Diamond research groups need a microwave plasma chemical vapour deposition (CVD) system that grows diamond on two-inch wafers or small seeds. Runs last up to three weeks, mostly unattended. Between runs one person in gloves changes the wafer. Now and then the same person replaces coated parts round the plasma, without a hoist. The operator must see the plasma and work at a screen and keyboard on the machine.

Hydrogen, methane, oxygen and nitrogen arrive at 2 bar in 6.35 mm tubes. Leaked gas must go to the building's 100 mm extraction duct. Lost water or extraction, or an opened door, must stop the microwaves. Electrics follow EN 60204-1, on 400 V three-phase fused at 32 A.

The microwave source is settled: a 19-inch supply three units high, drawing 8.8 kVA, and a 20.5 kg head with a WR340 flange (opening 86.36 x 43.18 mm).

We build 12 a year. Like most vacuum equipment firms we have machining, sheet metal, welding and assembly, and buy castings, mouldings, extrusions, glasswork, springs, coatings, circuit boards and catalogue parts.

| Target | Value |
|---|---|
| Wafer | 50.8 mm, up to 1 mm thick |
| Wafer temperature | 800 to 1200 °C |
| Microwaves | 6 kW, 2.45 GHz |
| Pressure with 500 sccm hydrogen | 30 to 350 mbar |
| Base pressure | 1e-6 mbar or lower |
| Wafer height adjustment in a run | at least 15 mm |
| Free height over the wafer at loading | at least 40 mm |
| Width x depth x height, keyboard put away | 1900 x 1200 x 2200 mm |
| Mass, dry | at most 600 kg |
| Water, 4 bar, 18 to 23 °C | at most 20 l/min |
| Microwave leakage | under 5 mW/cm² |
| Cost to build | at most €150,000 |

---

**What the plasma and the atmosphere load**

The supply draws 8.8 kVA. If all of it ends in the water, 18 l/min warms by 8800 / (0.30 × 4190) = 7 K. That fits the 20 l/min limit. Seven branches share the water, each with a flow switch.

The plasma must stand in the microwave field but behind a vacuum wall, so that wall is quartz. A flat plate on a 187 mm seal would need about 12 mm at a working stress of 7 MPa. A domed jar of 152 mm bore carries the same pressure in compression: 0.101 × 78 / 4 = 2 MPa in a 4 mm wall. I choose the jar. The atmosphere presses it down with π/4 × 0.187² × 101 kPa = 2.8 kN, so its clamp only has to locate it and hold it until the relief valve opens at 0.07 bar, about 190 N.

**Bench and rack in one frame**

The reactor stands on a bench 950 wide with its deck at 1091. The rack beside it is 700 wide. The frame measures 1650 x 900 x 1885.

The microwave head could ride on the part of the reactor that lifts for service. Its 201 N would then hang about 0.6 m beside the column, a tilt of 120 N m. It stands on the rack roof instead and slides back 5 mm once ten flange screws are out.

At 600 kg, four corner feet would leave the base spanning 1605 mm. Two more feet near the middle halve that and bring the mean load to 0.98 kN a foot.

**Loading from below**

Lifting the cavity for each wafer would open the waveguide every time, and each opening needs a leakage survey. A side door has no room: only 23 mm of chamber wall lies between the lower short and the jar's seat. So the chamber's bottom flange comes down with the stage.

The holder's top stands at 1280, or 1290 with the stage raised. The front rail's underside is at 1038. For 40 mm of free height the drop must be 1290 − 998 = 292 mm; the lift travels 300. It has a self-locking Tr16x4 screw and two 20 mm rods.

The lift is rated at 650 N, while squeezing the flange's O-ring takes an estimated 1.56 kN. A drive three times as strong would do it, beside the operator's hands. I let the lift only offer the flange up. Two captive M8 screws, at 2 N m by hand, draw it shut: 2 × 2 / (0.2 × 0.008) = 2.5 kN. The O-ring, the loader's weight and the relief pressure ask 1.56 + 0.18 + 0.16 = 1.90 kN. Switches let the lift run only with both screws down. Its 650 N can still crush a hand, so the safety relay must also stop it while the front door is open.

**A stage that moves and takes heat**

The stage travels ±10 mm on a Tr16x2 screw, and a welded bellows seals its stem. Over the bellows' mean diameter of 49 mm the atmosphere pushes it up with 190 N; the drive gives 450 N.

I estimate 3 kW into the 60 mm stage face, or 1.06 W/mm². Through the 3 mm roof over the water that costs 8 K in copper and about 200 K in stainless steel, so the cap is copper. A molybdenum holder and spacer stand on it, since the wafer runs at up to 1200 °C.

**Keeping the field in**

The cavity is 226 mm in bore and 204 mm high. Its top short moves ±3 mm and shifts the resonance by an estimated 7 MHz a mm, to be confirmed cold on the first machine.

Eight windows show the plasma. Each is closed by a 0.5 mm screen with 3 mm holes. The air and pumping holes are 8 mm, far below cut-off. Beryllium copper fingers bridge the moving joints of cavity, stage and tuning stubs, and a mesh gasket the flange that opens for service.

The guide wavelength is 122.4 / √(1 − (122.4/172.7)²) = 173 mm. Hence the sliding short travels 87 mm, half a wavelength, and the three tuning stubs stand 43.5 mm apart, a quarter.

**Two ways to pump**

500 sccm is 8.4 mbar l/s. At 350 mbar the outlet must pass only 0.024 l/s, which a 100 mm gate cannot meter. So the gate shuts during growth, and a motorised needle with a 6 mm seat holds the pressure. A 10 m³/h scroll pump behind it (2.8 l/s) sees 3 mbar, well under the 30 needed. For base pressure the gate opens to a 260 l/s turbopump.

**Changing the jar by hand**

A column with a Tr16x4 screw raises the cavity 147 mm. Its foot then clears the jar by 61 mm, and the jar needs 30 to leave its recess. Another motor axis would be quicker, but this job is rare and the cost limit counts. With a 120 mm handwheel, even a 300 N head asks 300 × 0.004 / (2π × 0.35) / 0.048 = 11 N at the grip.

**Gas that leaks**

Valves, filters and flow controllers sit in an extracted steel box in the bench's left side. Air enters low at the front and leaves high at the rear. The supply lines are welded on outside, so every screwed joint at supply pressure lies in the box.

**Making twelve a year**

No moulds or patterns pay at this volume.

- The reactor base is milled from a 300 mm square block of 6061. A casting needs a pattern and risks pores under the seals. The water channel opens downward, and its cover ring is sunk 3 mm so that the weld stays below the face. Bore and seal groove are turned after welding.
- The frame is slotted 6063 profile, sawn and drilled; a welded frame would need a fixture and machining afterwards.
- Panels and trays are laser-cut and, where they need it, folded to an inside radius of one sheet thickness.
- The vacuum line beside the base is stainless steel, turned, milled or cut from tube, and welded.
- Waveguides are sawn tube with brazed flanges.

Pumps, valves, gauges, flow controllers, motors, lead screws, bearings and switchgear are bought.

**Order of assembly**

1. Frame, feet, deck and blower.
2. Base, gas ring, jar and clamp; then lift and stage from below.
3. Gate bolted to the pump block at the bench, both hung on the base as one; then pumps and gauges, and a helium test.
4. Column drive, then cavity, lid and probe lowered as one.
5. Rack and its wiring, tuner, roof and magnetron.
6. Gas box, water and bench wiring; panels and doors last; then the EN 60204-1 tests.

**Check against the brief**

- Wafer: met, in a 51.3 mm pocket 1 mm deep.
- Wafer temperature: to be tested.
- Microwaves: source and WR340 opening met; tuning at 6 kW to be tested.
- Pressure range and base pressure: to be tested.
- Height adjustment: met, 20 mm against 15.
- Free height at loading: met, 48 mm with the stage at its top.
- Size: met, about 1720 x 1066 x 1955 over latch, handle, water nipples and the raised head, within 1900 x 1200 x 2200.
- Mass: budgeted at 430 kg, though adding up the pieces gives about 485. Both are under 600; to be weighed.
- Water: branches set to 18 l/min in all; to be tested at 4 bar.
- Supply: met, 13 + 2.5 + 2 = 17.5 A in the fullest phase, on a 32 A fuse.
- Leaked gas: led to the duct from every joint in the box; missed at the reactor's final valve, whose screwed joints lie outside it, behind the flow controllers. They need a cover that is drawn off into the gas box, whose air flow must then be worked out anew.
- Microwaves stopped by lost water, lost extraction or an open door: wired, to be tested.
- Leakage: to be surveyed.
- EN 60204-1: to be tested on each machine.
- Cost: not costed. The handwheel, sawn frame and lack of tooling serve it, but parts and hours must be priced against the €150,000 before release.
- Three-week runs: not shown. The first machine must grow unattended for that long before release.
- Coated parts without a hoist: met for the jar, the largest, at 0.65 kg.
- Plasma in view, screen and keyboard: met, by eight windows of 56 x 80 mm, and a monitor and a keyboard shelf in the rack that pulls out 390 mm.

Weak spots I accept:

- A jar change opens ten flange screws and calls for a new leakage survey.
- The gate comes off only with its pump block.
- The hoses and cables that follow the lift and the head need a yearly look.
One I don't accept: a hydrogen or extraction alarm cuts the microwaves by hardware, but the gas valves only through the controller. Either alarm must also drop a relay that cuts the current to their pilots, so that they shut.

The model that follows lacks this relay and the cover at the final valve. It also still lacks the lift's door stop through the safety relay. All three hold up its release until they are tried: the gas shut-off on each alarm while the controller still holds the valves open, the draw in both cover and gas box, and the lift with the door open.

design.py (build123d, millimetres) builds the pieces and their assembly, and ends with product, the parts list, where each made piece names the folder of its shop programs. Its other words: bodies: what moves as one, the first standing still; joins: how the copies of a body hold; joints: a tree, each at 0 in the pose drawn; after: joints that move first; holds_by: the pair that keeps a setting, or hand, or load; lifts_off: kept on by its weight, or free to be pulled out; stops: copies that meet at the end of a range; couples: gears, screws, belts and cables; springs: their two ends; cables: drawn only; order: each copy with the way it comes from, and how far; show: about six seconds of the product at work; comes_out: pulls right out; bends: pressed aside as the other moves; carries: the load of its use; yearly: how many are made in a year; spec: the ratings, loads, sizes and flows of such a product; drives: what moves each axis; tools: tool points with their payload; unit: two parts of one bought reducer or screw; harnesses: wires and cables with their ends, holds and runs, cut to length. Part 1 of 12:

FILE: design.py
"""Microwave plasma diamond CVD system, 6 kW, 2.45 GHz. The origin lies on the floor under the frame's front left corner."""
import math
from functools import cache
from itertools import cycle

from build123d import *


LEFT, RIGHT, FRONT, BACK, DOWN, UP = (-1, 0, 0), (1, 0, 0), (0, -1, 0), (0, 1, 0), (0, 0, -1), (0, 0, 1)
CUT = Mode.SUBTRACT


def place(point, out=UP, across=None):
    """A frame with z along out; on an upright face x runs to the right and y up."""
    out = Vector(out).normalized()
    if across is None:
        across = RIGHT if abs(out.Z) > 0.999 else Vector(UP).cross(out)
    return Location(Plane(point, across, out))


def grid(xs, ys, z=0):
    return [(x, y, z) for x in xs for y in ys]


def corners(x, y, z=0):
    return grid((-x, x), (-y, y), z)


def polar(r, angle, z=0):
    return (r * math.cos(math.radians(angle)), r * math.sin(math.radians(angle)), z)


def circle(d, count, z=0, start=0):
    return [polar(d / 2, start + 360 * k / count, z) for k in range(count)]


def level(points, z):
    return [(p[0], p[1], z) for p in points]


def on(frame, points, out=UP, across=None):
    return [frame * place(p, out, across) for p in points]


# ---- Standard sizes
CLEAR = {3: 3.4, 4: 4.5, 5: 5.5, 6: 6.6, 8: 9}
CAP_HEAD = {3: 5.5, 4: 7, 5: 8.5, 6: 10, 8: 13}
BUTTON_HEAD = {3: 5.7, 4: 7.6, 5: 9.5, 6: 10.5, 8: 14}
SHEET = 1.5
EDGE_BREAK = 0.3  # of cut edges that a hand meets; folded sheets and long profiles are dressed at the bench, before their coat
CORD, GLAND_DEPTH, GLAND_WIDTH = 3.53, 2.8, 4.8
PORT_D, PORT_DEPTH, PORT_HOLE = 10, 7, 10  # M10x1 ports of water, air and purge fittings
HOSE_D, WIDE_HOSE_D = 8, 12  # generator and magnetron take the wide hose, of bore 10
COARSE = {3: 0.5, 4: 0.7, 5: 0.8, 6: 1, 8: 1.25, 10: 1.5, 12: 1.75}
LEAD_IN, GRIP_FIT = 0.5, 0.02  # the chamfer of a seat, and how much a seat is under what is pressed into it
WELD_GAP = 0.1  # on the diameter, between a spigot and the socket that it is welded in
SWITCH_D, GREASE_PORT, GREASE_D = 12, 6, 3  # M12x1 of the proximity switches, M6 of the grease nipples
SWITCH_L, LONG_SWITCH_L, SWITCH_GAP = 45, 95, 0.5  # each switch meets its target head on, and stands so far from it at the stop; it reaches 0.8 to 1.6 on aluminium
SMALL_CORD, SMALL_GLAND, PORT_SEAT_D = 1.5, 1.15, 14  # small O-rings, and their seats at the vacuum ports
# Soft contact fingers bend further than any of their joints has play: 0.3 N a mm of strip as fitted, and 860 MPa of the 1150 that they bear with all the play to one side
FINGER_W, FINGER_GROOVE, FINGER_T, FINGER_PRESS = 6, 1.5, 0.05, 0.5

# ---- Frame
WIDTH, DEPTH, HEIGHT = 1650, 900, 1885
CELL, LIP, SLOT, SLOT_DEPTH, SLOT_FLOOR = 45, 4, 8.2, 14, 13.2
HALF = CELL / 2
BENCH_W, DECK_Z, DECK_T = 950, 1091, 8
POST_Z, SILL_Z, ROOF_Z, ROOF_T = 75, 192, 1460, 8
RAIL_TOP = DECK_Z - DECK_T
AXIS_X, AXIS_Y = 552, 178  # the reactor's axis
BEAM_OFFSET = 128
MULLION_X, SIDE_MULLION_Y = 322.5, 517.5
GAS_RAIL_X, PUMP_RAIL_X = 205, 400
MIDDLE_RAIL_X, MIDDLE_FOOT_Y = 855, 100
TOWER_X, RIGHT_X, REAR_Y = BENCH_W + HALF, WIDTH - HALF, DEPTH - HALF
ROWS = (HALF, REAR_Y)
CROSS, RACK_CLEAR = DEPTH - 2 * CELL, WIDTH - BENCH_W - 2 * CELL
END_CAP_T = 3
MIDDLE_BAR_X = 1482
MEMBERS = {  # cells, way, length, start of each copy
    "Long base rail": (2, RIGHT, WIDTH - 2 * CELL, grid([CELL], ROWS, SILL_Z - CELL)),
    "Cross base rail": (2, BACK, CROSS, grid((PUMP_RAIL_X, GAS_RAIL_X, HALF, RIGHT_X), [CELL], SILL_Z - CELL)),
    "Middle base rail": (2, BACK, CROSS, [(MIDDLE_RAIL_X, CELL, SILL_Z - CELL)]),
    "Left post": (1, UP, RAIL_TOP - 2 * CELL - POST_Z, grid([HALF], ROWS, POST_Z)),
    "Right tower post": (1, UP, HEIGHT - POST_Z, [(RIGHT_X, HALF, POST_Z)]),
    "Right rear post": (1, UP, ROOF_Z - POST_Z, [(RIGHT_X, REAR_Y, POST_Z)]),
    "Left tower post": (1, UP, HEIGHT - SILL_Z, [(TOWER_X, HALF, SILL_Z)]),
    "Middle rear post": (1, UP, ROOF_Z - SILL_Z, [(TOWER_X, REAR_Y, SILL_Z)]),
    "Door mullion": (1, UP, RAIL_TOP - CELL - SILL_Z, [(MULLION_X, HALF, SILL_Z)]),
    "Side mullion": (1, UP, ROOF_Z - CELL - RAIL_TOP, [(TOWER_X, SIDE_MULLION_Y, RAIL_TOP)]),
    "Deck beam": (1, BACK, CROSS, grid((TOWER_X, AXIS_X + BEAM_OFFSET, AXIS_X - BEAM_OFFSET), [CELL], RAIL_TOP - HALF)),
    "Roof rail": (1, BACK, CROSS, grid((TOWER_X, RIGHT_X), [CELL], ROOF_Z - HALF)),
    "Rear roof rail": (1, RIGHT, RACK_CLEAR, [(BENCH_W + CELL, REAR_Y, ROOF_Z - HALF)]),
    "Tower rail": (1, RIGHT, RACK_CLEAR, [(BENCH_W + CELL, HALF, HEIGHT - HALF)]),
    "Bench rail": (1, RIGHT, BENCH_W - CELL, grid([CELL], ROWS, RAIL_TOP - HALF)),
    "Left top rail": (2, BACK, DEPTH - 2 * END_CAP_T, [(HALF, END_CAP_T, RAIL_TOP - CELL)]),
}
SHUT_FACES = {"Tower rail": 180}
BAR_ENDS = [((MIDDLE_BAR_X, HALF, SILL_Z), DOWN), ((MIDDLE_BAR_X, HALF, HEIGHT - CELL), UP), ((MIDDLE_BAR_X, REAR_Y, SILL_Z), DOWN), ((MIDDLE_BAR_X, REAR_Y, ROOF_Z - CELL), UP)]
CORNER_FEET = grid((HALF, RIGHT_X), ROWS)
MIDDLE_FEET = grid([MIDDLE_RAIL_X], (MIDDLE_FOOT_Y, DEPTH - MIDDLE_FOOT_Y))
FOOT_HEIGHT = 135
FOOT_PLATE_T, FOOT_PLATE_SINK, FOOT_PLATE_SCREWS = 15, 7, grid([0], (-30, 30))
FOOT_PLATES = on(Location(), level(MIDDLE_FEET, SILL_Z - 2 * CELL), DOWN)
SLOT_COVERS = {"Post slot cover": (0, POST_Z, RAIL_TOP - 2 * CELL), "Tower slot cover": (BENCH_W, DECK_Z, HEIGHT)}  # face, foot, top
DECK = Pos(0, 0, DECK_Z)
DECK_SCREWS = grid((110, 340, 760, 910), ROWS)
DECK_GROMMETS, GROMMET_HOLE = [(345, 540, 0), (860, 680, 0), (AXIS_X, 665, 0)], 80  # the last takes no water

# ---- Reactor base and bell jar; heights from the deck
REACTOR = Pos(AXIS_X, AXIS_Y, DECK_Z)
BASE_W, BASE_H, BASE_CHAMFER, BASE_FOOT, FOOT_CHAMFER = 300, 195, 65, 22, 18
BASE_SCREWS = corners(BEAM_OFFSET, 122)
CHAMBER_D, CAVITY_D, CAVITY_OUT, REGISTER = 152, 226, 246, 10
RELIEVED_D, RELIEVED_Z, LAND_Z = 155, 130, 135  # the lower short's fingers touch the bore only on the land
JAR_SEAT, CAVITY_FLOOR = 165, 183
JAR_WALL, JAR_H, JAR_FLANGE_D, JAR_FLANGE_T, JAR_SEAL = 4, 105, 200, 8, 183.7  # the seal lies at the shorted end of the flange's pocket, where the field is weak
JAR_RINGS, JAR_PAD, JAR_CUSHION = (180, 170), 0.5, 1  # PTFE under and over the flange keeps the quartz off the metal
RING_SEAT, RING_SINK = (JAR_RINGS[0] + 0.4, JAR_RINGS[1] - 0.4), 0.5  # the shallow grooves that centre both
JAR_Z = JAR_SEAT + JAR_PAD
JAR_SCREWS, JAR_TAP, JAR_SINK = circle(213, 6, CAVITY_FLOOR), 16, 5
GAS_RING_D, GAS_RING_H, GAS_GROOVE, JET_D, JET_Z, JET_RISE = 164, 14, 3, 1, 10, 45  # the jets rise into the jar
GAS_JETS = [Rot(0, 0, angle) * Pos(CHAMBER_D / 2, 0, JET_Z) * Rot(0, JET_RISE - 90, 0) * Pos(0, 0, JET_D) for angle in range(15, 360, 30)]
JET_L = 6.5
BASE_BORE = [(d / 2, z) for d, z in ((RELIEVED_D + 3, 0), (RELIEVED_D, 3), (RELIEVED_D, RELIEVED_Z), (CHAMBER_D, LAND_Z),
                                     (CHAMBER_D, JAR_SEAT - GAS_RING_H), (GAS_RING_D, JAR_SEAT - GAS_RING_H),
                                     (GAS_RING_D, JAR_SEAT - 3 * LEAD_IN), (GAS_RING_D + 2 * LEAD_IN, JAR_SEAT), (CAVITY_D, JAR_SEAT),
                                     (CAVITY_D, BASE_H - REGISTER), (CAVITY_OUT + 0.4, BASE_H - REGISTER), (CAVITY_OUT + 0.4, BASE_H - 2), (CAVITY_OUT + 1.6, BASE_H))]
GAS_INLET = (0, BASE_W / 2, JAR_SEAT - GAS_RING_H / 2)
PUMP_PORT_Z, PUMP_PORT_D = 94, 70
BASE_CHANNEL = (224, 12, 24, 90)  # mean diameter, width, depth, angle of the dam
BASE_PORTS = grid((-26, 26), [BASE_W / 2], 14)
WATER_DRILLING, GAS_DRILLING, PUMP_PORT_L = (8, 42), (5, 70), 100  # diameters and depths
BLOCK_TAP, EARTH_TAP, ACCESSORY_TAP, GUIDE_PIN_D, GUIDE_PIN_HOLE = 24, 15, 16, 6, 11
BASE_EARTH = (65, BASE_W / 2, 70)
CHANNEL_LID, CHANNEL_SINK, CHANNEL_LEDGE, CHANNEL_ARC = 4, 3, 1.5, 342  # the cover is sunk, so that its weld stays under the face
SEAM_FINGER_Z, SEAM_FINGERS = BASE_H - REGISTER + 1.5, 80  # they bear sideways on the cavity wall, need no clamp, and keep contact for 4 of its lift
GUIDE_PINS = circle(264, 3, BASE_H - 10, 90)
ACCESSORY_Z = 160
ARM_MOUNT = (BASE_W / 2, -9, ACCESSORY_Z)
ACCESSORY_HOLES = [place(ARM_MOUNT, RIGHT), *[place(polar((BASE_W - BASE_CHAMFER) / math.sqrt(2), angle, ACCESSORY_Z), polar(1, angle)) for angle in range(45, 360, 90)]]  # also for lifting eyes
ARM_ELBOW, ARM_LEAN = (294, 0, 185), 10

# ---- Stage and loading lift
STAGE_TRAVEL, LIFT_TRAVEL = 10, 300
BOTTOM_FLANGE_D, BOTTOM_FLANGE_T, BOTTOM_SEAL, SPIGOT_H = 204, 20, 164.7, 6
DOVETAIL_R, DOVETAIL_W, DOVETAIL_MOUTH = (BOTTOM_SEAL + CORD) / 2, 6, 3  # a groove of 60 degrees keeps the O-ring when the flange opens
# The lift only offers the flange up. Two captive screws, at 2 N m by hand, draw it to the metal with 2.5 kN: the O-ring takes 1.56, the loader's weight 0.18 and the relief pressure 0.16
LOCKS, LOCK_L, LOCK_SHANK_D, LOCK_KNOB_D, LOCK_KNOB_H = circle(189, 2, 0, 25), 150, 12, 40, 20
LOCK_NECK_D, LOCK_THREAD, LOCK_KEEPER, LOCK_INSERT, LOCK_INSERT_HOLE = 6, (17, 29), 5, (10, 8, 12), 16
LOCK_TRAVEL = LOCK_THREAD[0] - LOCK_KEEPER
LOCK_SWITCHES = circle(168, 2, 0, 28)  # out of its thread a screw drops 3.5, to its switch: the lift runs only with both down, and gas flows only with both up
STAGE_D, STAGE_BORE, STAGE_Z, STAGE_CAP_T, STAGE_HEAD_Z = 60, 52, 1270, 6, 1210
STAGE_ROOF, RIB_FOOT, BAFFLE_D, BAFFLE_T = 3, 8, 46, 4  # heights down from the stage's face
SPIRAL_W, SPIRAL_PITCH, SPIRAL_ARCS = 4, 6, 7
STEM_D, STEM_BORE, STEM_Z, STEM_SOCKET, STEM_PASS, STEM_PITCH = 32, 20, 938, 3, 38, 1.5
STEM_L, STEM_SPIGOT_D, STEM_THREAD = STAGE_HEAD_Z + STEM_SOCKET - STEM_Z, 26, (14, 30)
STEM_THREAD_D, STEM_CONE, COLLAR_LEAD_IN = 30, (33, 37), (0.3, 0.6)  # each O-ring passes its thread clear, and meets its land on a cone
STEM_SEAL, STEM_SEAL_Z, STEM_BODY_D, COLLAR_SEAL, COLLAR_GLAND = 23.6, 4, 36, 31.5, 2.4
DISC_T, DISC_GROOVES, DISC_GROOVE_W, DISC_GROOVE = 4, (26, 38, 50), 4, 0.5  # grooves hold the heat back toward the rim, where the plasma gives less
HOLDER_D, HOLDER_T, HOLDER_SKIRT, HOLDER_SEAT, HOLDER_Z = 76, 6, DISC_T + 2, STAGE_D + 0.4, STAGE_Z + DISC_T
WAFER_D, WAFER_T, WAFER_POCKET = 50.8, 1, 51.3  # a 2-inch wafer
WAFER_Z = HOLDER_Z + HOLDER_T - WAFER_T
EXHAUST_D, HOLDER_EXHAUST, SHORT_EXHAUST = 4, circle(68, 24), circle(71, 24)
SHORT_Z, SHORT_T, SHORT_PLAY, TUBE_SEAT = 1223, 10, 0.3, 2
PUMPING_D, PUMPING_HOLES = 8, circle(98, 24, 0, 7.5) + circle(136, 36, 0, 5)  # below cut-off; they pass 160 l/s
FINGER_Z, STAGE_FINGER_Z, WALL_FINGERS, STAGE_FINGERS = 2.5, 1, 72, 30
SHORT_POSTS, POST_D, POST_VENT, TOMMY_D = circle(118, 3, 0, 90), 10, 1.5, 3
QUARTZ_TUBE = (82, 78, 45)
YOKE_Z, YOKE_T, COLLAR_T, COLLAR_SINK, UNION_H = 964, 36, 14, 18, 68
BELLOWS_Z = YOKE_Z + YOKE_T + COLLAR_T
WELD_LIP, LIP_GROOVE, WELD_RELIEF = 0.8, 1.5, 4
NECK_D, NECK_PILOT, NECK_FLANGE_D, NECK_T, NECK_SEAL, NECK_SCREWS = 42, 3, 84, 6, 47.2, circle(72, 4, 0, 45)
BELLOWS = (59, 39, DECK_Z - BOTTOM_FLANGE_T - NECK_T - WELD_RELIEF - BELLOWS_Z)
BELLOWS_PLY, BELLOWS_FOLDS = 0.13, 30
COLLAR_D, COLLAR_SCREWS = 64, circle(50, 4, 0, 45)
UNION_W, UNION_FLOOR, UNION_THREAD, UNION_DRILLING = 44, 27, 17, 6
UNION_PORTS = [(0, -UNION_W / 2, z) for z in (10, 34)]
STAGE_RODS, STAGE_ROD_D, STAGE_SCREW = grid((-60, 60), [0]), 16, (0, 60)
LIFT_Y = 132
LIFT_RODS, LIFT_ROD_D, LIFT_SCREW = grid((-60, 60), [LIFT_Y]), 20, (0, LIFT_Y)
LIFT_PLATE_T, LIFT_ARM_Z, LIFT_CARRIAGE_H, STOP_COLLAR_T = 15, 865, 80, 10
LIFT_TOP_Z = RAIL_TOP - CELL - LIFT_PLATE_T
LIFT_FOOT_Z = LIFT_ARM_Z - LIFT_TRAVEL - STOP_COLLAR_T - LIFT_PLATE_T
ROD_PILOT, ROD_TAP, STAGE_ROD_STUD, POST_STUD = 4, 20, 11, 8
STAGE_ROD_L = DECK_Z - BOTTOM_FLANGE_T - LIFT_ARM_Z - LIFT_PLATE_T + 2 * ROD_PILOT
STAGE_BUSHING_D, LIFT_BUSHING_D = 26, 32
FEED_Z = YOKE_Z - UNION_H + 18
FEED_TUBE, FEED_PITCH, FEED_THREAD = (10, 7, STAGE_Z - RIB_FOOT - FEED_Z), 0.75, 13
LIFT_SPAN = LIFT_TOP_Z - LIFT_FOOT_Z - LIFT_PLATE_T
LIFT_HANGERS = grid((-BEAM_OFFSET, BEAM_OFFSET), (LIFT_Y - 13, LIFT_Y + 40))
LIFT_BACK_Y = LIFT_Y + 41
LIFT_BACK_SCREWS = grid((-60, 60), [LIFT_BACK_Y])
LIFT_ARM_SCREWS = grid((-31, 31), (LIFT_Y - 15, LIFT_Y + 15))
SHUT_SWITCH, OPEN_SWITCH = (30, LIFT_Y, 0), (44, LIFT_Y - 22, 0)  # in the top plate and in the foot plate
STAGE_SWITCH = (42, 40, 0)
LEAD_D, LEAD_NUT_D, LEAD_NUT_L, LEAD, FINE_LEAD = 16, 24, 30, 4, 2
NUT_FLANGE_D, NUT_FLANGE, NUT_PITCH, NUT_REACH, WIPER = 30, 5, 1.5, 25, (26, LEAD_D, 3)
YOKE_GREASE = place((0, STAGE_SCREW[1] + NUT_REACH, YOKE_T - LEAD_NUT_L / 2), BACK)
NUT_PROUD, NUT_FLOAT, NUT_PLAY, NUT_KEY_SINK, NUT_KEYWAY = 3, 2, 0.1, 3, (5.2, 2.5)  # the carriage rests on the flange of its keyed nut, and the lock screws can draw it 2 off
LIFT_NUT_Z = LIFT_CARRIAGE_H + NUT_PROUD - LEAD_NUT_L
LIFT_GREASE = place((0, LIFT_Y - NUT_REACH, LIFT_NUT_Z + LEAD_NUT_L / 2), FRONT)
NUT_LOCK, NUT_LOCK_L = 10, 10  # a set screw, so far from the grease nipple, keeps each nut from unscrewing
YOKE_LOCK, LIFT_LOCK = (grease * Pos(0, -NUT_LOCK) for grease in (YOKE_GREASE, LIFT_GREASE))
BEARING_BORE, BEARING_D, BEARING_W, BEARING_GRIP, BEARING_SHOULDER, LOCK_NUT_T = 10, 30, 9, 0.015, 25, 7  # 6200: the journals lie inside the 11.5 core of a Tr16x4
BEARING_PLAY, BEARING_SPRING = 0.02, (29, 22, 1.5)
MOTOR_W, MOTOR_PILOT, MOTOR_HOLES = 56.4, 38.1, corners(23.57, 23.57)  # NEMA 23
MOTOR_SPACER_W, MOTOR_SPACER_H, KEY_HOLE_D, KEY_HOLE_ZS = 60, 50, 8, (-16, -34)
CONDUIT_BORE, CONDUIT_GLAND, CONDUIT_LOW, BRACKET_T = 23, 40, 400, 3
MOVING_GLAND, FIXED_GLAND = place((690, 127, 800), DOWN), place((TOWER_X, 330, 895), FRONT)
LIFT_ARM_W, LIFT_ARM_FRONT = 170, -52
BRACKET_SCREWS = grid([LIFT_ARM_W / 2], (-3, 27), LIFT_PLATE_T / 2)
CONDUIT_HANGER = Pos(TOWER_X, FIXED_GLAND.position.Y, RAIL_TOP - CELL)
CONDUIT_HANGER_SCREWS = grid([0], (25, 60))


def on_axis(z, at=(0, 0)):
    return Pos(AXIS_X + at[0], AXIS_Y + at[1], z)


STAGE_DRIVE, LIFT_DRIVE = on_axis(LIFT_ARM_Z, STAGE_SCREW), on_axis(LIFT_FOOT_Z, LIFT_SCREW)
LIFT_CARRIAGE = on_axis(LIFT_ARM_Z + LIFT_PLATE_T)
STAGE_NUT, LIFT_NUT = on_axis(YOKE_Z + YOKE_T, STAGE_SCREW), LIFT_CARRIAGE * place((*LIFT_SCREW, LIFT_NUT_Z), DOWN, FRONT)
LOCK_SCREWS = on(on_axis(DECK_Z - BOTTOM_FLANGE_T), LOCKS)
LOWER_LIMIT = on_axis(LIFT_ARM_Z - LIFT_TRAVEL - SWITCH_GAP) * place(OPEN_SWITCH, DOWN)
UPPER_LIMIT = on_axis(LIFT_CARRIAGE.position.Z + LIFT_CARRIAGE_H + SWITCH_GAP, SHUT_SWITCH)
STAGE_HOME = on_axis(YOKE_Z - STAGE_TRAVEL - SWITCH_GAP) * place(STAGE_SWITCH, DOWN)

# ---- Vacuum line
KF = {16: (30, 17.2, 20, 16), 25: (40, 26.2, 28, 24)}  # flange, recess, tube, bore (ISO 2861)
WEB, RING_LIP = 3.9, 2  # of the centring rings
KF_SEALS, ISO_SEAL = {16: (18, 5), 25: (28, 5)}, (104, 5.33)  # bore and cord of their O-rings
ISO_RING = (101.7, 99)
LINE_Z, BLOCK_L, BLOCK_W, LINE_BORE, BLOCK_SEAL = 1200, 100, 140, 100, 107.5
ISO_F_D, ISO_F_T, ISO_F_BOLTS, ISO_RECESS, ISO_F_SPIGOT = 165, 12, circle(145, 8, 0, 22.5), (102, 4.5), 106  # ISO-F100 (ISO 1609)
BOLT_GROOVE = 15  # room along the block for those bolts and a straight driver: the valve is bolted on at the bench
BLOCK_X = AXIS_X - BASE_W / 2
PUMP_BLOCK = place((BLOCK_X, AXIS_Y, LINE_Z), LEFT)  # x to the front, y up, z away from the reactor
BLOCK_SCREWS, BLOCK_LUG = corners(54, 78), (32, 16, 16)  # lugs above and below the gate valve take block and valve to the base as one
BLOCK_FLANGE = PUMP_BLOCK * Pos(0, 0, BLOCK_L)
GATE = BLOCK_FLANGE * Pos(0, 0, ISO_F_T + WEB)
GATE_T, GATE_L, GATE_TRAVEL = 42, 64, 115
TURBO = GATE * Pos(0, 0, GATE_L + WEB)
TURBO_L, TURBO_FORE_PORT = 194, (-98, 33, 157)
TURBO_WATER = [(84, 16, 164), (84, -58, 164)]
CLAW_R, CLAW_ANGLES = 75, (45, 135, 225, 315)
GAUGE_PORT_Z, GAUGE_NECK, NIPPLE_TUBE, CF_T, CF_GAP = 77, 23, (38, 35), 20, 0.7
NIPPLE = PUMP_BLOCK * place((BLOCK_W / 2 + GAUGE_NECK + CF_T, 0, GAUGE_PORT_Z), RIGHT, DOWN)  # x to the right, y up, z to the front
PORT_FLANGE = NIPPLE * Pos(0, 0, CF_GAP)
CF_BOLTS, CF_CLEAR = circle(130.3, 16), 8.4
CF_RECESS = [(0, 0), (0, -1.2), (57.45, -1.2), (57.65, -0.65), (59.2, -1.2), (60.3, -1.2), (60.3, 0)]  # with the knife edge of a CF100 flange
PIRANI_PORT, CATHODE_PORT, VENT_ANGLE = (-18, 28), (-8, -26), 78.75
VENT = place(polar(75, VENT_ANGLE, CF_T / 2), polar(1, VENT_ANGLE))
VENT_DEPTH, VENT_MOUTH = 32, place(polar(44, VENT_ANGLE), DOWN)
STUB16, STUB25, STUB_SOCKET, WELD_FLANGE_L = 20, 40, 2, 20
TOP_PORT, PURGE_PORT, BYPASS_PORT = (0, BLOCK_W / 2, 50), (54, BLOCK_W / 2, 78), (-BLOCK_W / 2, 0, 72)
RELIEF_PORT, BLOCK_DRILLING, RELIEF_L = (-BLOCK_W / 2, -44, 28), 4, 46
RELIEF, PURGE = PUMP_BLOCK * place(RELIEF_PORT, LEFT, UP), PUMP_BLOCK * place(PURGE_PORT, BACK)
ANGLE_VALVE, SPOOL_L, THROTTLE_L, FORELINE_L, BACKING_VALVE_L = 50, 140, 60, 130, 100
BYPASS_XY = (BLOCK_X - BYPASS_PORT[2], AXIS_Y + BLOCK_W / 2 + STUB25 + WEB + ANGLE_VALVE)
BACKING_XY, BACKING_Z = (380, 396), 1230
SPOOL_Z = LINE_Z - ANGLE_VALVE - WEB  # upper faces
THROTTLE_Z = SPOOL_Z - SPOOL_L - WEB
FORELINE_Z = THROTTLE_Z - THROTTLE_L - WEB
# With 500 sccm of hydrogen the needle holds 400 mbar at 0.3 of lift and 20 mbar at 3
SEAT_D, SEAT_L, NEEDLE_TIP_D, NEEDLE_L, NEEDLE_STEM_D, NEEDLE_STEM_L, NEEDLE_TRAVEL = 6, 1, 5, 10, 8, 60, 14
NEEDLE = Pos(*BYPASS_XY, THROTTLE_Z) * place((0, -SEAT_L / 2 - NEEDLE_TRAVEL, -THROTTLE_L / 2), BACK)
BRANCH_Z = FORELINE_Z - FORELINE_L / 2
BRANCH = Vector(BACKING_XY) - Vector(BYPASS_XY)
BACKING_PIPE, BACKING_BEND = [BRANCH.normalized() * 8, BRANCH, BRANCH + (0, 0, BACKING_Z - WEB - STUB16 - STUB_SOCKET - BRANCH_Z)], 40
TRAY_T, TRAY_Y = 3, 690
PUMP_TRAY = Pos((PUMP_RAIL_X + MIDDLE_RAIL_X) / 2, TRAY_Y, SILL_Z + TRAY_T)
TRAY_SCREWS, PUMP_FEET = corners((MIDDLE_RAIL_X - PUMP_RAIL_X) / 2, 100), corners(150, 90)
PUMP_INLET, PUMP_OUTLET = (-150, -160, 190), (10, -95, 225)
PYROMETER_POST, PYROMETER_SHELF_Z, PYROMETER_HEAD = Pos(265, 222, LINE_Z + BLOCK_W / 2), 66, (-17, 0)


def kf_joint(face, turn=0):
    """The middle of the centring ring on a flange's face; the clamp's ears lie along x."""
    return face * Pos(0, 0, WEB / 2) * Rot(0, 0, turn)


KF16_JOINTS = {
    "pirani": kf_joint(PORT_FLANGE * Pos(*PIRANI_PORT, CF_T + STUB16), 90),
    "capacitance": kf_joint(PUMP_BLOCK * place(TOP_PORT, BACK, DOWN) * Pos(0, 0, STUB16)),
    "backing pipe": kf_joint(Pos(*BACKING_XY, BACKING_Z - WEB), 45),
    "backing valve": kf_joint(Pos(*BACKING_XY, BACKING_Z + BACKING_VALVE_L), 45),
    "turbo": kf_joint(TURBO * place(TURBO_FORE_PORT, BACK, RIGHT)),
}
KF25_JOINTS = {
    "cathode": kf_joint(PORT_FLANGE * Pos(*CATHODE_PORT, CF_T + STUB25), 90),
    "bypass": kf_joint(PUMP_BLOCK * place(BYPASS_PORT, LEFT, UP) * Pos(0, 0, STUB25)),
    "spool": kf_joint(place((*BYPASS_XY, SPOOL_Z + WEB), DOWN), 180),
    "throttle": kf_joint(place((*BYPASS_XY, THROTTLE_Z + WEB), DOWN), 135),
    "foreline": kf_joint(place((*BYPASS_XY, FORELINE_Z + WEB), DOWN), -45),
    "hose": kf_joint(place((*BYPASS_XY, FORELINE_Z - FORELINE_L), DOWN)),
    "dry pump": kf_joint(PUMP_TRAY * place(PUMP_INLET, FRONT)),
}
PAST_RING = Pos(0, 0, WEB / 2)
ARCH = [(82, 283, 1360), (143, 305, 1433), (236, 341, 1465), (322, 376, 1446), (368, 392, 1397)]  # the backing hose's way

# ---- Cavity and lid
CAVITY_Z, LID_Z, LID_D, LID_H = DECK_Z + BASE_H - REGISTER, 1412, 280, 90
LID_ROOF, LID_SINK, LID_HOLE_D = 11, 10, 6
LID = on_axis(LID_Z)
LID_TOP = LID_Z + LID_H
# With jar, well and stage, the mode that peaks on the wafer lies at 2.45 GHz. The top short moves it 7 MHz a mm, over 3 up or down
TOP_SHORT_Z, TOP_SHORT_T, TOP_SHORT_TRAVEL, TOP_FINGER_Z, TOP_FINGERS, COAX_FINGERS = 1478, 8, 3, 1, 72, 16
DRAW_SCREWS, DRAW_SINK, PUSH_SCREWS, PUSH_L = circle(204, 3), (11, 4), circle(204, 3, 0, 60), 16
PLENUM, PLENUM_DEPTH = (190, 60), 4
SIGHT_ANGLE, SIGHT_TILT, SIGHT_L = 67.5, 15, 227  # the lid's pyrometer head looks down at the wafer's middle through one of the air holes
SIGHT_PORT = Pos(0, 0, WAFER_Z + WAFER_T - LID_Z) * Rot(0, 0, SIGHT_ANGLE) * Rot(0, SIGHT_TILT, 0) * Pos(0, 0, SIGHT_L)
AIR_HOLE_D, AIR_HOLES = 8, circle(76, 10) + circle(107, 16)  # jets round the axis, onto the jar's crown; below cut-off
WINDOWS, WINDOW_Z, WINDOW_W, WINDOW_H, WINDOW_R = 8, 1353, 56, 80, 6
WINDOW_PITCH = 360 / WINDOWS
WALL_TAP, SCREEN_TAP, ARM_TAP = 13, 8, 24
SCREEN_ARC, SCREEN_H, SCREEN_T = 37, 98, 0.5
SCREEN_HOLES, SCREEN_HOLE_D, SCREEN_FIXINGS = grid([2.7 * (k + 0.5) for k in range(-5, 5)], range(-36, 37, 6)), 3, grid((-16.3, 16.3), (-44, 0, 44)) + corners(5.4, 44)  # angle and height
SCREEN_SCREWS = [place(polar(CAVITY_OUT / 2 + SCREEN_T, angle, z), polar(1, angle)) for angle, z, _ in SCREEN_FIXINGS]
SCREENS = [on_axis(WINDOW_Z) * Rot(0, 0, WINDOW_PITCH * k) for k in range(WINDOWS)]
SIGHT_HOLES, SIGHT_SLOT_Z, SIGHT_D, SIGHT_SLOT_H = (1332, 1346), 1388, 7, 13
LID_SCREWS = circle((CAVITY_D + CAVITY_OUT) / 2, 2 * WINDOWS)  # close, since the whole wall current crosses this seam
LID_DAM = 158
LID_CHANNEL, LID_DOWELS = (257, 7, 26, LID_DAM), circle((CAVITY_D + CAVITY_OUT) / 2, 2, 0, WINDOW_PITCH / 4)
LID_NOTCH, LID_NOTCH_D, LID_NOTCH_H = polar(LID_D / 2 + 5, 240), 16, 5  # in its lower edge
DOWEL_D, DOWEL_DEPTH, DOWEL_SLOT, DOWEL_SLOT_R = 4, 7, (6.5, 4.05), 1.6  # the second dowel stands in a slot of the lid
SPOT_FACE_D, SPOT_FACE = 18, 0.5
LID_PORTS = [place(polar(LID_D / 2 - SPOT_FACE, angle, 19), polar(1, angle), polar(1, angle - 90)) for angle in (LID_DAM - 10, LID_DAM + 10)]
HOOD_XY, HOOD_W, HOOD_H, HOOD_SINK, LIGHT_SENSOR_XY = (70, 55), 54, 38, 25, (-12, 62)
HOOD, HOOD_SCREWS = LID * Pos(*HOOD_XY, LID_H), [(-21.5, 20, 0), (21.5, -20, 0)]
AIR_SPIGOT, AIR_BORE = (32, 28, 25), 30
HOOD_INLET, HOOD_PORT = place((0, HOOD_W / 2, HOOD_H / 2), BACK), place((HOOD_W / 2, 0, 14), RIGHT)
BLOWER, BLOWER_SCREWS, BLOWER_SPIGOT = Pos(745, 735, RAIL_TOP), corners(27, 27), 38  # it hangs under the deck
BLOWER_FIXINGS = [(BLOWER.position.X + x, BLOWER.position.Y + y, 0) for x, y, _ in BLOWER_SCREWS]

# ---- Column; its frame lies on the lead screw's axis
COLUMN_Y, COLUMN_W, COLUMN_TOP, COLUMN_BLOCK = 352, 105, 1803, 25
COLUMN = on_axis(DECK_Z, (0, COLUMN_Y))
COLUMN_YS, COLUMN_L = (-22, 28), COLUMN_TOP - DECK_Z - 2 * COLUMN_BLOCK
COLUMN_WALLS, COLUMN_CHANNEL = (-46.5, 46.5), (81, 18)  # the channel's width and floor
COLUMN_SCREWS = grid(COLUMN_WALLS, (-12, 18))
COLUMN_SCREW_Z = DECK_Z + COLUMN_BLOCK - BEARING_W
COLUMN_RODS, COLUMN_ROD_D, ROD_SOCKET, ROD_SPIGOT_D, COLUMN_HEAD_SINK_D = grid((-26, 26), [0]), 16, 15, 14, 10.4
CARRIAGE_FRONT, UPPER_CARRIAGE_H, BUSH_D, BUSH_L = -38, 70, 20, 40
ARM_END = COLUMN_Y + CARRIAGE_FRONT
ARM_WALL, ARM_POCKET_Y, GREASE_GUN_D = 15, 155, 24
ARM_SCREWS = [(x, z) for x in (-24, 24) for z in (42, 64)]
CARRIAGE_SCREWS = [(x, z) for x in (-24, 24) for z in (15, 64)]
COLUMN_NUT, COLUMN_GREASE = on_axis(LID_Z, (0, COLUMN_Y)) * Rot(180, 0, 0), place((0, CARRIAGE_FRONT, LEAD_NUT_L / 2), FRONT)
COLUMN_LOCK = COLUMN_GREASE * Pos(0, NUT_LOCK)
SWITCH_BRACKET, SWITCH_BRACKET_W, SWITCH_BRACKET_H = REACTOR * Pos(48, BASE_W / 2, 145), 30, 155  # on the base's rear face
SWITCH_BRACKET_SCREWS, SWITCH_SEAT = [(0, 0, z) for z in (12, 38)], (0, 20, SWITCH_BRACKET_H)
HEAD_SWITCH = SWITCH_BRACKET * place((*SWITCH_SEAT[:2], LID_Z - SWITCH_GAP - SWITCH_BRACKET.position.Z), DOWN)  # under the lid arm; it opens within 1.2 of lift
WEB_SCREWS, BRIDGE_SCREWS = grid([0], (252, 285)), grid((-38, 38), [ARM_END + 7])
PORTAL, PORTAL_TOP = 30, 1679
PORTAL_POSTS = grid((-96, 96), [COLUMN_YS[1] + PORTAL / 2])
PORTAL_BARS = (1662, 1300)
PORTAL_SPAN = 2 * PORTAL_POSTS[1][0] - PORTAL
PORTAL_SEAT = PORTAL * (CELL - SLOT_DEPTH) / CELL  # from a face to the floor of the far slot
BACKING_T = 20
HANDWHEEL_Z, HANDWHEEL_D = 1818, 120
HANDWHEEL, GRIP_XY = on_axis(HANDWHEEL_Z, (0, COLUMN_Y)), polar(HANDWHEEL_D / 2 - 12, 17)[:2]
INSTRUMENT_ARM = on_axis(1636, (PORTAL_POSTS[0][0], COLUMN_Y + COLUMN_YS[1]))
INSTRUMENT_KNOB = (-120, -14, 4)

# ---- Microwave line, WR340
GUIDE_Z, GUIDE_A, GUIDE_B, GUIDE_WALL, GUIDE_R, BRAZE_GAP = 1583, 86.36, 43.18, 2, 2, 0.05
GUIDE_W, GUIDE_H = GUIDE_A + 2 * GUIDE_WALL, GUIDE_B + 2 * GUIDE_WALL
FLANGE_W, FLANGE_H, FLANGE_T = 138, 96, 10
FLANGE_HOLES = grid((-34, 0, 34), (-38.1, 38.1)) + corners(59.6, 17)
TRANSITION_L, SHORT_L, TUNER_L = 250, 235, 250
SHORT_X, TUNER_X = AXIS_X - TRANSITION_L / 2, AXIS_X + TRANSITION_L / 2
BRIDGE_Z, BRIDGE_T = GUIDE_Z + FLANGE_H / 2, 10
HANGER_Y = 58
HANGER_SCREWS = grid(((FLANGE_T - TRANSITION_L) / 2, (TRANSITION_L - FLANGE_T) / 2), [HANGER_Y])
HEAD_TRAVEL = COLUMN_TOP - COLUMN_BLOCK - BRIDGE_Z
COAX_D, COAX_BORE, COAX_TOP, COAX_FLANGE_D, COAX_FLANGE, BOSS_D, BOSS_T = 48, 40, 1679, 68, 5, 85, 8
BOSS_FACE = GUIDE_H / 2 + BOSS_T
LOWER_COAX, UPPER_COAX = on_axis(GUIDE_Z - BOSS_FACE) * Rot(180, 0, 0), on_axis(GUIDE_Z + BOSS_FACE)
UPPER_COAX_L = COAX_TOP - GUIDE_Z - BOSS_FACE
COAX_SCREWS = circle(58, 4, 0, 45)
COAX_SPIGOT = LID_TOP - TOP_SHORT_Z + TOP_SHORT_TRAVEL  # through the lid, and on through the top short's fingers
COAX_PILOT, COAX_PILOT_L, SPACER_D, SPACER_T, SPACER_HOLE_D, SPACER_HOLES = 44, 2, 42, 8, 7, circle(28, 6)
SPACER_GRIP = 0.1  # this only centres it: it lies on a ledge of the lower tube, under the guide's boss, and stays there when heat has eased the fit
PROBE_D, PROBE_BORE, PROBE_Z = 16, 11, 1442
PROBE_UNION_Z, PROBE_UNION_H, PROBE_THREAD = 1711, 61, 14
PROBE_L = PROBE_UNION_Z + PROBE_THREAD - PROBE_Z
PROBE_THREAD_Z, PROBE_NECK = COAX_TOP - PROBE_THREAD - PROBE_Z - 10, 3.5
PROBE_UNION_W, PROBE_RETURN, PROBE_DRILLING, PROBE_FEED_Z, PROBE_FEED_TOP = 32, (10, 28), 5, PROBE_Z + 14, 39
PROBE_FEED, PROBE_FEED_PITCH = (6, 4, PROBE_UNION_Z + PROBE_FEED_TOP - PROBE_FEED_Z), 0.5
PROBE_PORTS = [(-PROBE_UNION_W / 2, 0, z) for z in (21, 46)]
PLUNGER_L, PLUNGER_IN, PLUNGER_TRAVEL, CHOKE_L, CHOKE_WAIST, SPINDLE_IN, SPINDLE_THREAD = 100, 65, 43.5, 43, 24, 120, 110
END_PLATE_T, END_SPIGOT, SHORT_BUSH_L, SHORT_BUSH_THREAD, SPINDLE_D, SHORT_KNOB_OUT = 6, 4, 24, 16, 8, 50
CLIP_GROOVE, CLIP_GROOVES = 0.8, (-END_SPIGOT - 0.85, END_PLATE_T + SHORT_BUSH_L + 0.05)
KNOB_SCREW = place((0, 3.5, SHORT_KNOB_OUT + 7), BACK)  # on the spindle's flat
PLUNGER_GAP, PAD_D, PAD_T, STOP_BOSS_T, STOP_BOSS_PILOT, STOP_SLOT = 0.5, 8, 3, 6, 8, 5
PADS = [at for side in (-1, 1) for end in (-1, 1) for at in (  # their faces run 0.05 clear of the guide
    *on(Location(), grid((-28, 28), [side * (GUIDE_B / 2 - 0.05)], 36 * end), (0, side, 0)), place((side * (GUIDE_A / 2 - 0.05), 12 * end, 36 * end), (side, 0, 0)))]


def along_guide(x, out=RIGHT):
    return place((x, AXIS_Y, GUIDE_Z), out)


SHORT_END = along_guide(SHORT_X - SHORT_L, LEFT)
TUNER_END, FLANGE_SWITCH_AT = along_guide(TUNER_X + TUNER_L), (58, -38.1, 0)
FLANGE_SWITCH = TUNER_END * Pos(0, 0, -SWITCH_GAP) * place(FLANGE_SWITCH_AT, DOWN)  # it sees the isolator's flange only while the joint is shut

# A contact gasket stands 1.8 proud of that flange, and so bridges the 1.1 at which the switch may still read shut
GUIDE_GASKET, GUIDE_GASKET_W, GUIDE_GASKET_H, GUIDE_GROOVE_W, GUIDE_GROOVE = (101.5, 58.5, 7), 6, 6, 7, 4.2
PLUNGER_STOP = (-GUIDE_W / 2, 0, -PLUNGER_IN - PLUNGER_L / 2)

# ---- Rack, 19 inch (IEC 60297)
UNIT, RACK_Z, RACK_X, PANEL_W, PANEL_T, HOLE_SPAN = 44.45, 194, 1236.5, 482, 3, 465
RACK = {  # first unit, units, heights of the screws from the middle
    "6U": (0, 6, (-95.25, -38.1, 38.1, 95.25)),
    "8U": (6, 8, (-139.7, -38.1, 38.1, 139.7)),
    "4U": (14, 4, (-50.8, 50.8)),
    "instruments": (20, 3, (-28.6, 28.6)),
    "generator": (23, 3, (-28.6, 28.6)),
    "3U": (26, 3, (-28.6, 28.6)),
    "monitor": (29, 8, (-155.6, -38.1, 95.25)),
}
BAY = {name: place((RACK_X, 0, RACK_Z + (first + units / 2) * UNIT), FRONT) for name, (first, units, _) in RACK.items()}
RACK_SCREWS = [at for name, (_, _, rows) in RACK.items() for at in on(BAY[name], grid((-HOLE_SPAN / 2, HOLE_SPAN / 2), rows))]
BAR_W, BAR_D, MIDDLE_BAR_W, BAY_W = 16, 30, 40, 451
FRONT_BAR_Y = PANEL_T + BAR_D / 2
BARS = {  # foot, width, top
    "Left rack bar": (Pos(BENCH_W + CELL + BAR_W / 2, FRONT_BAR_Y, SILL_Z), BAR_W, HEIGHT - CELL),
    "Right rack bar": (Pos(WIDTH - CELL - BAR_W / 2, FRONT_BAR_Y, SILL_Z), BAR_W, HEIGHT - CELL),
    "Rear left rack bar": (Pos(BENCH_W + CELL + BAR_W / 2, REAR_Y, 240), BAR_W, 1365),
    "Middle rack bar": (Pos(MIDDLE_BAR_X, FRONT_BAR_Y, SILL_Z), MIDDLE_BAR_W, HEIGHT - CELL),
    "Rear middle rack bar": (Pos(MIDDLE_BAR_X, REAR_Y, SILL_Z), MIDDLE_BAR_W, ROOF_Z - CELL),
}
BAR_NUTS = ([place((BENCH_W + CELL, HALF, z), RIGHT) for z in (328, 1085, 1690)] + [place((WIDTH - CELL, HALF, z), LEFT) for z in (328, 1085, 1690)]
            + [place((BENCH_W + CELL, REAR_Y, z), RIGHT) for z in (480, 1320)])
STRIP_W, STRIP_H = 126, 37 * UNIT
STRIP_MID = RACK_Z + STRIP_H / 2
STRIP = place((WIDTH - CELL - 0.5 - STRIP_W / 2, 0, STRIP_MID), FRONT)
STRIP_SCREWS = grid((-54, 54), [z - STRIP_MID for z in (250, 647, 1178, 1745)])
RESET, STOP, START, ISOLATOR = (STRIP * Pos(0, z - STRIP_MID) for z in (1594, 1344, 1094, 844))
BUTTON_D, STOP_TRAVEL = 22, 4
ISOLATOR_BODY, ISOLATOR_NECK, ISOLATOR_CATCH = (60, 65, (-88, -13)), 26, (-22, -19)
TRAY_L, TRAY_FLANGE = DEPTH - 16, 26
RACK_TRAYS = [Pos(RACK_X, DEPTH / 2, z) for z in (RACK_Z + 23 * UNIT + 0.4, 570)]
RACK_TRAY_SCREWS = [place((side * (BAY_W / 2 - SHEET), y - DEPTH / 2, -17), (-side, 0, 0)) for side in (-1, 1) for y in ROWS]
COMPUTER, COMPUTER_FEET = RACK_TRAYS[1] * Pos(0, -220), corners(120, 100)
GENERATOR_BACK = 666
GENERATOR_PORTS = [(-106, 37, -GENERATOR_BACK), (-46, 57, -GENERATOR_BACK)]
MONITOR_W, MONITOR_H, VESA = 414, 353, corners(50, 50)
MODULES = {"regulator": (-159, 94), "controller": (-53, 94), "display": (108, 200)}  # middle, width
MODULE_H, REGULATORS = 107, grid([0], (-29, 27))
CONTROLLER_AT, CONTROLLER_KEY, CONTROLLER_CUT, DISPLAY_CUT = (0, 18), (-3, -29), 45, 92


def module_at(name):
    return BAY["instruments"] * Pos(MODULES[name][0], 0, SHEET)


KEY_SWITCH_AT, AIR_OUTLET_AT = (212, 20), (-194, 91)
SLIDE_Z, SLIDE_T, SLIDE_L, BEARER_T, SHELF_TRAVEL = 1017, 12.7, 650, 3, 390
SHELF_W, SHELF_TOP, SHELF_BACK = BAY_W - 2 * (BEARER_T + SLIDE_T), 20, 40
SHELF_FRONT = PANEL_T - SHELF_TRAVEL
SHELF = Pos(RACK_X, 0, SLIDE_Z)
SLIDES = [SHELF * Rot(0, turn, 0) * Pos(BEARER_T - BAY_W / 2, 0, 0) for turn in (0, 180)]
BEARERS = [SHELF * Pos(side * (BAY_W - BEARER_T) / 2, 0, 0) for side in (-1, 1)]
BEARER_SCREWS = [bearer * place((-side * BEARER_T / 2, y, z), (-side, 0, 0)) for side, bearer in zip((-1, 1), BEARERS) for y in ROWS for z in (29, 48)]
SLIDE_HOLES, SHELF_HOLES, PULL_HOLES = (40, 160, 640), (-345, -230, 20), grid((-170, 0, 170), [-3])
SHELF_FACE = SHELF * place((0, SHELF_FRONT - PANEL_T, 0), FRONT)
HOOK = place((TOWER_X, 0, 913), FRONT)
GUN_EYE, GUN_BUTT, GUN_NIPPLE_L = (45, -10, 34), place((39, -161, 0), (-2, -24, 0)), 12
HOOK_WIRE, HOOK_BEND = [(0, 0, -SLOT_DEPTH), (0, 0, 12), (*GUN_EYE[:2], 12), Vector(GUN_EYE) + (0, 0, 18), Vector(GUN_EYE) + (0, 4, 28)], 5

# ---- Electrics behind the right panel
GEAR_T, GEAR_H, GEAR_SETBACK = 2, 1150, 22  # the ducts stand back from the isolator's body
GEAR = place((MIDDLE_BAR_X + MIDDLE_BAR_W / 2 + GEAR_T, DEPTH / 2 + GEAR_SETBACK, 805), RIGHT)
GEAR_SCREWS = grid([y - GEAR.position.Y for y in ROWS], (-520, -60, 470))
ROW_PITCH, DIN_L, DIN_H, CLINCH_HOLE, STANDOFF_HOLE = 230, 590, 7.5, 6.4, 4.2
DIN_ROWS, DIN_SCREWS = [400 - ROW_PITCH * k for k in range(3)], grid((-280, 280), [0])
DIN_UNITS = {  # row, middle, width, height, depth
    "Power supply": (0, -240, 70, 125, 120),
    "Safety relay": (0, -160, 45, 100, 115),
    "Lift drive": (0, -90, 35, 118, 80),
    "Throttle drive": (0, -30, 35, 118, 80),
    "Stage drive": (0, 30, 35, 118, 80),
    "Controller": (0, 170, 190, 80, 75),
    "Generator breaker": (1, -240, 54, 85, 70),
    "Pump breaker": (1, -190, 36, 85, 70),
    "Control breaker": (1, -150, 36, 85, 70),
    "Generator contactor": (1, -100, 45, 80, 95),
    "Pump contactor": (1, -40, 45, 80, 95),
    "Terminal row": (1, 80, 180, 50, 65),
    "Fuse module": (1, 220, 90, 90, 75),
    "Earth terminals": (2, 0, 90, 50, 65),
    "Valve island": (2, 160, 180, 80, 65),
}
WIREWAYS = [DIN_ROWS[0] + ROW_PITCH * (0.5 - k) for k in range(4)]
WIREWAY_W, RISER_W, WIREWAY_H, WIREWAY_WALL, RISER_U, RISER_VS = 60, 80, 60, 1.5, 340, (-225, 565)
WIREWAY_L, FINGER_PITCH, FINGER_GAP = 2 * RISER_U - RISER_W - 4, 20, 12
WIREWAY_SCREWS, RISER_SCREWS = grid((-180, 180), [0]), grid([0], DIN_ROWS[::2])
GEAR_GROMMETS, GEAR_GROMMET_D = grid([RISER_U], WIREWAYS), 60
BOARD_W, BOARD_H, BOARD_T, BOARD_HOLES, STANDOFF_H = 160, 100, 1.6, grid((-75, 0, 75), (-45, 45)), 10
BOARD = GEAR * Pos(-140, -300, STANDOFF_H - GEAR_T)
BOARD_TERMINALS, BOARD_TERMINAL_Y = {"supply": -63, "permit": -51, "flow": -20, "sensors": 20, "enable": 60}, 44

# ---- Cable tray across the bench
LADDER_XS, LADDER_YS, LADDER_Z, LADDER_H = (270, 1495), (737.5, 837.5), 822, 50
LADDER = Pos(0, 0, LADDER_Z)
LADDER_HANGERS, LADDER_DROP = grid((AXIS_X - BEAM_OFFSET, TOWER_X), [LADDER_YS[0] + 11]), RAIL_TOP - CELL - LADDER_Z
LADDER_END = place((MIDDLE_BAR_X, REAR_Y - BAR_D / 2, LADDER_Z + LADDER_H / 2), FRONT)
LADDER_SPACER = LADDER_END.position.Y - LADDER_YS[1]
HOSE_GUIDE, HOSE_GUIDE_T, HOSE_GUIDE_SCREWS = place((697.5, LADDER_YS[0], LADDER_Z + LADDER_H / 2), FRONT), 8, grid((-160, 160), [0])


def din_at(name):
    row, middle = DIN_UNITS[name][:2]
    return GEAR * Pos(middle, DIN_ROWS[row], DIN_H)


# ---- Rack roof, magnetron head and tuner
ROOF = Pos((BENCH_W + WIDTH) / 2, 0, ROOF_Z + ROOF_T)
ROOF_HALF = (WIDTH - BENCH_W) / 2
ROOF_SCREWS, ROOF_GROMMET = grid((HALF - ROOF_HALF, ROOF_HALF - HALF), (200, 820)), (-30, 795, 0)
COVER_D, COVER_H = 48, HEIGHT - ROOF_Z - ROOF_T
COVER = ROOF * place((0, CELL, COVER_H / 2), BACK)
COVER_SCREWS = corners(ROOF_HALF - HALF, 150)
MAGNETRON = Pos(TUNER_X + TUNER_L, AXIS_Y, GUIDE_Z)  # the middle of its flange
ISOLATOR_L, MAGNETRON_L, MAGNETRON_YS, MAGNETRON_ZS = 181, 401, (-80, 277), (-65, 184)
MAGNETRON_FEET, MAGNETRON_SPACER, SLED_T = grid((205.5, 375.5), (-66.5, 263.5)), 25, 8
SLED = MAGNETRON * Pos(0, 0, MAGNETRON_ZS[0] - MAGNETRON_SPACER)
JACKS, JACK_L, SLED_KNOB = grid((62, 410), (-55, 325)), 45, (72, 65, 0)
SLED_TRAVEL = 5  # with its upper nuts eased, the plate slides back in its slots, so that the flanges pass clear when the head lifts
TUNER = Pos(TUNER_X + TUNER_L / 2, AXIS_Y, GUIDE_Z)
TUNER_W, TUNER_H, TUNER_PAD, HOUSING_FOOT, HOUSING_TOP, CAP_TOP, CAP_COLLAR = 104, 60, 39, 18, 77, 96, 7
STUBS, STUB_D, STUB_TRAVEL, STUBS_IN = grid((-43.5, 0, 43.5), [0]), 18, 30, (0, 14, 0)
STUB_KNOB_T, STUB_THREAD, STUB_CLEAR, LOCK_NUTS_UP = 6, 8, STUB_D + 0.5, (0, 9, 0)
CAP_L, CAP_W, STUB_SIGHT_W, STUB_SIGHT_Z = 118, 36, 8, HOUSING_FOOT + 2
STUB_SEAT_D, STUB_FINGER_Z, STUB_FINGERS = STUB_D + 2 * FINGER_GROOVE, 26, 12  # fingers take each stub's current at the guide's wall, and a bush above them centres it
STUB_BUSH_L = TUNER_PAD - STUB_FINGER_Z - FINGER_W
STUB_BUSH_BORE = STUB_D + 0.15  # it closes when the bush is pressed in, and still runs free on the plated stub
STUB_TOP = CAP_TOP + CAP_COLLAR + 2 * STUB_KNOB_T + STUB_TRAVEL
HOUSING_SCREWS, CAP_SCREWS, TUNER_SCREW_GRIP = corners(65, 15), grid((-21.75, 21.75), [0]), 10
STUB_WHEELS = [TUNER * Pos(x, 0, STUB_TOP - STUB_KNOB_T - depth) for (x, _, _), depth in zip(STUBS, STUBS_IN)]
WHEEL_D, WHEEL_SCREW = 29, place((0, 14, STUB_KNOB_T / 2), BACK)

# ---- Doors; a door's frame lies on its hinge line, in the face that carries the hinges
DOOR_EDGE, DOOR_BACK, DOOR_FACE, KNUCKLE, HINGE_H = 11, 3.5, 18, 9, 35
LEAF_SCREWS, KNUCKLE_SCREWS = grid([DOOR_EDGE + HALF], (-26.5, -8)), [(DOOR_EDGE, y, 9.5) for y in (8, 27)]
DOOR_W, DOOR_H, DOOR_HINGES = 655, 886, (-336, 336)
DOOR = place((MULLION_X - HALF - DOOR_EDGE, 0, 639), FRONT)
HANDLE, HANDLE_SCREWS = DOOR * Pos(612, 6, DOOR_FACE), grid([0], (-58, 58))
CATCHES = [place((BENCH_W, HALF, z), LEFT) for z in (780, 980)]

# ---- Gas box and services
GAS_W, GAS_H, GAS_D, GAS_RIM, GAS_HINGES = 575, 600, 252, 42, (-200, 200)
GAS_DOOR_INSET, FOAM_W, FOAM_T = 3, 8, 5  # the door's edge sinks 30 % into the middle of a foam strip on the box's rim
GAS = place((-12, 858, SILL_Z + GAS_H / 2), LEFT)
GAS_LEAF_SCREWS = grid([GAS.position.Y - REAR_Y], (-26.5, -8))
GAS_MID = DOOR_EDGE - GAS_DOOR_INSET + GAS_W / 2
GAS_BOX = GAS * Pos(GAS_MID, 0)
GAS_BOX_SCREWS = [(x, -GAS_H / 2, GAS.position.X - rail) for x in (-220, 220) for rail in (HALF, GAS_RAIL_X)]
LATCH = GAS_BOX * Pos(GAS_W / 2 - 62, 0, DOOR_FACE)
TONGUE_L, TONGUE_R, TONGUE_T, TONGUE_LAND, TONGUE_RAMP = 32, 9, 3, 3, 2.4
GAS_PANEL = GAS_BOX * Pos(0, 0, SHEET - GAS_D)
STICKS, STICK_AXIS, MFC_L, GAS_VALVE_L, GAS_FILTER_L, CHECK_VALVE_L = grid((-135, -45, 45, 135), [10]), 12.7, 124, 71, 70, 60
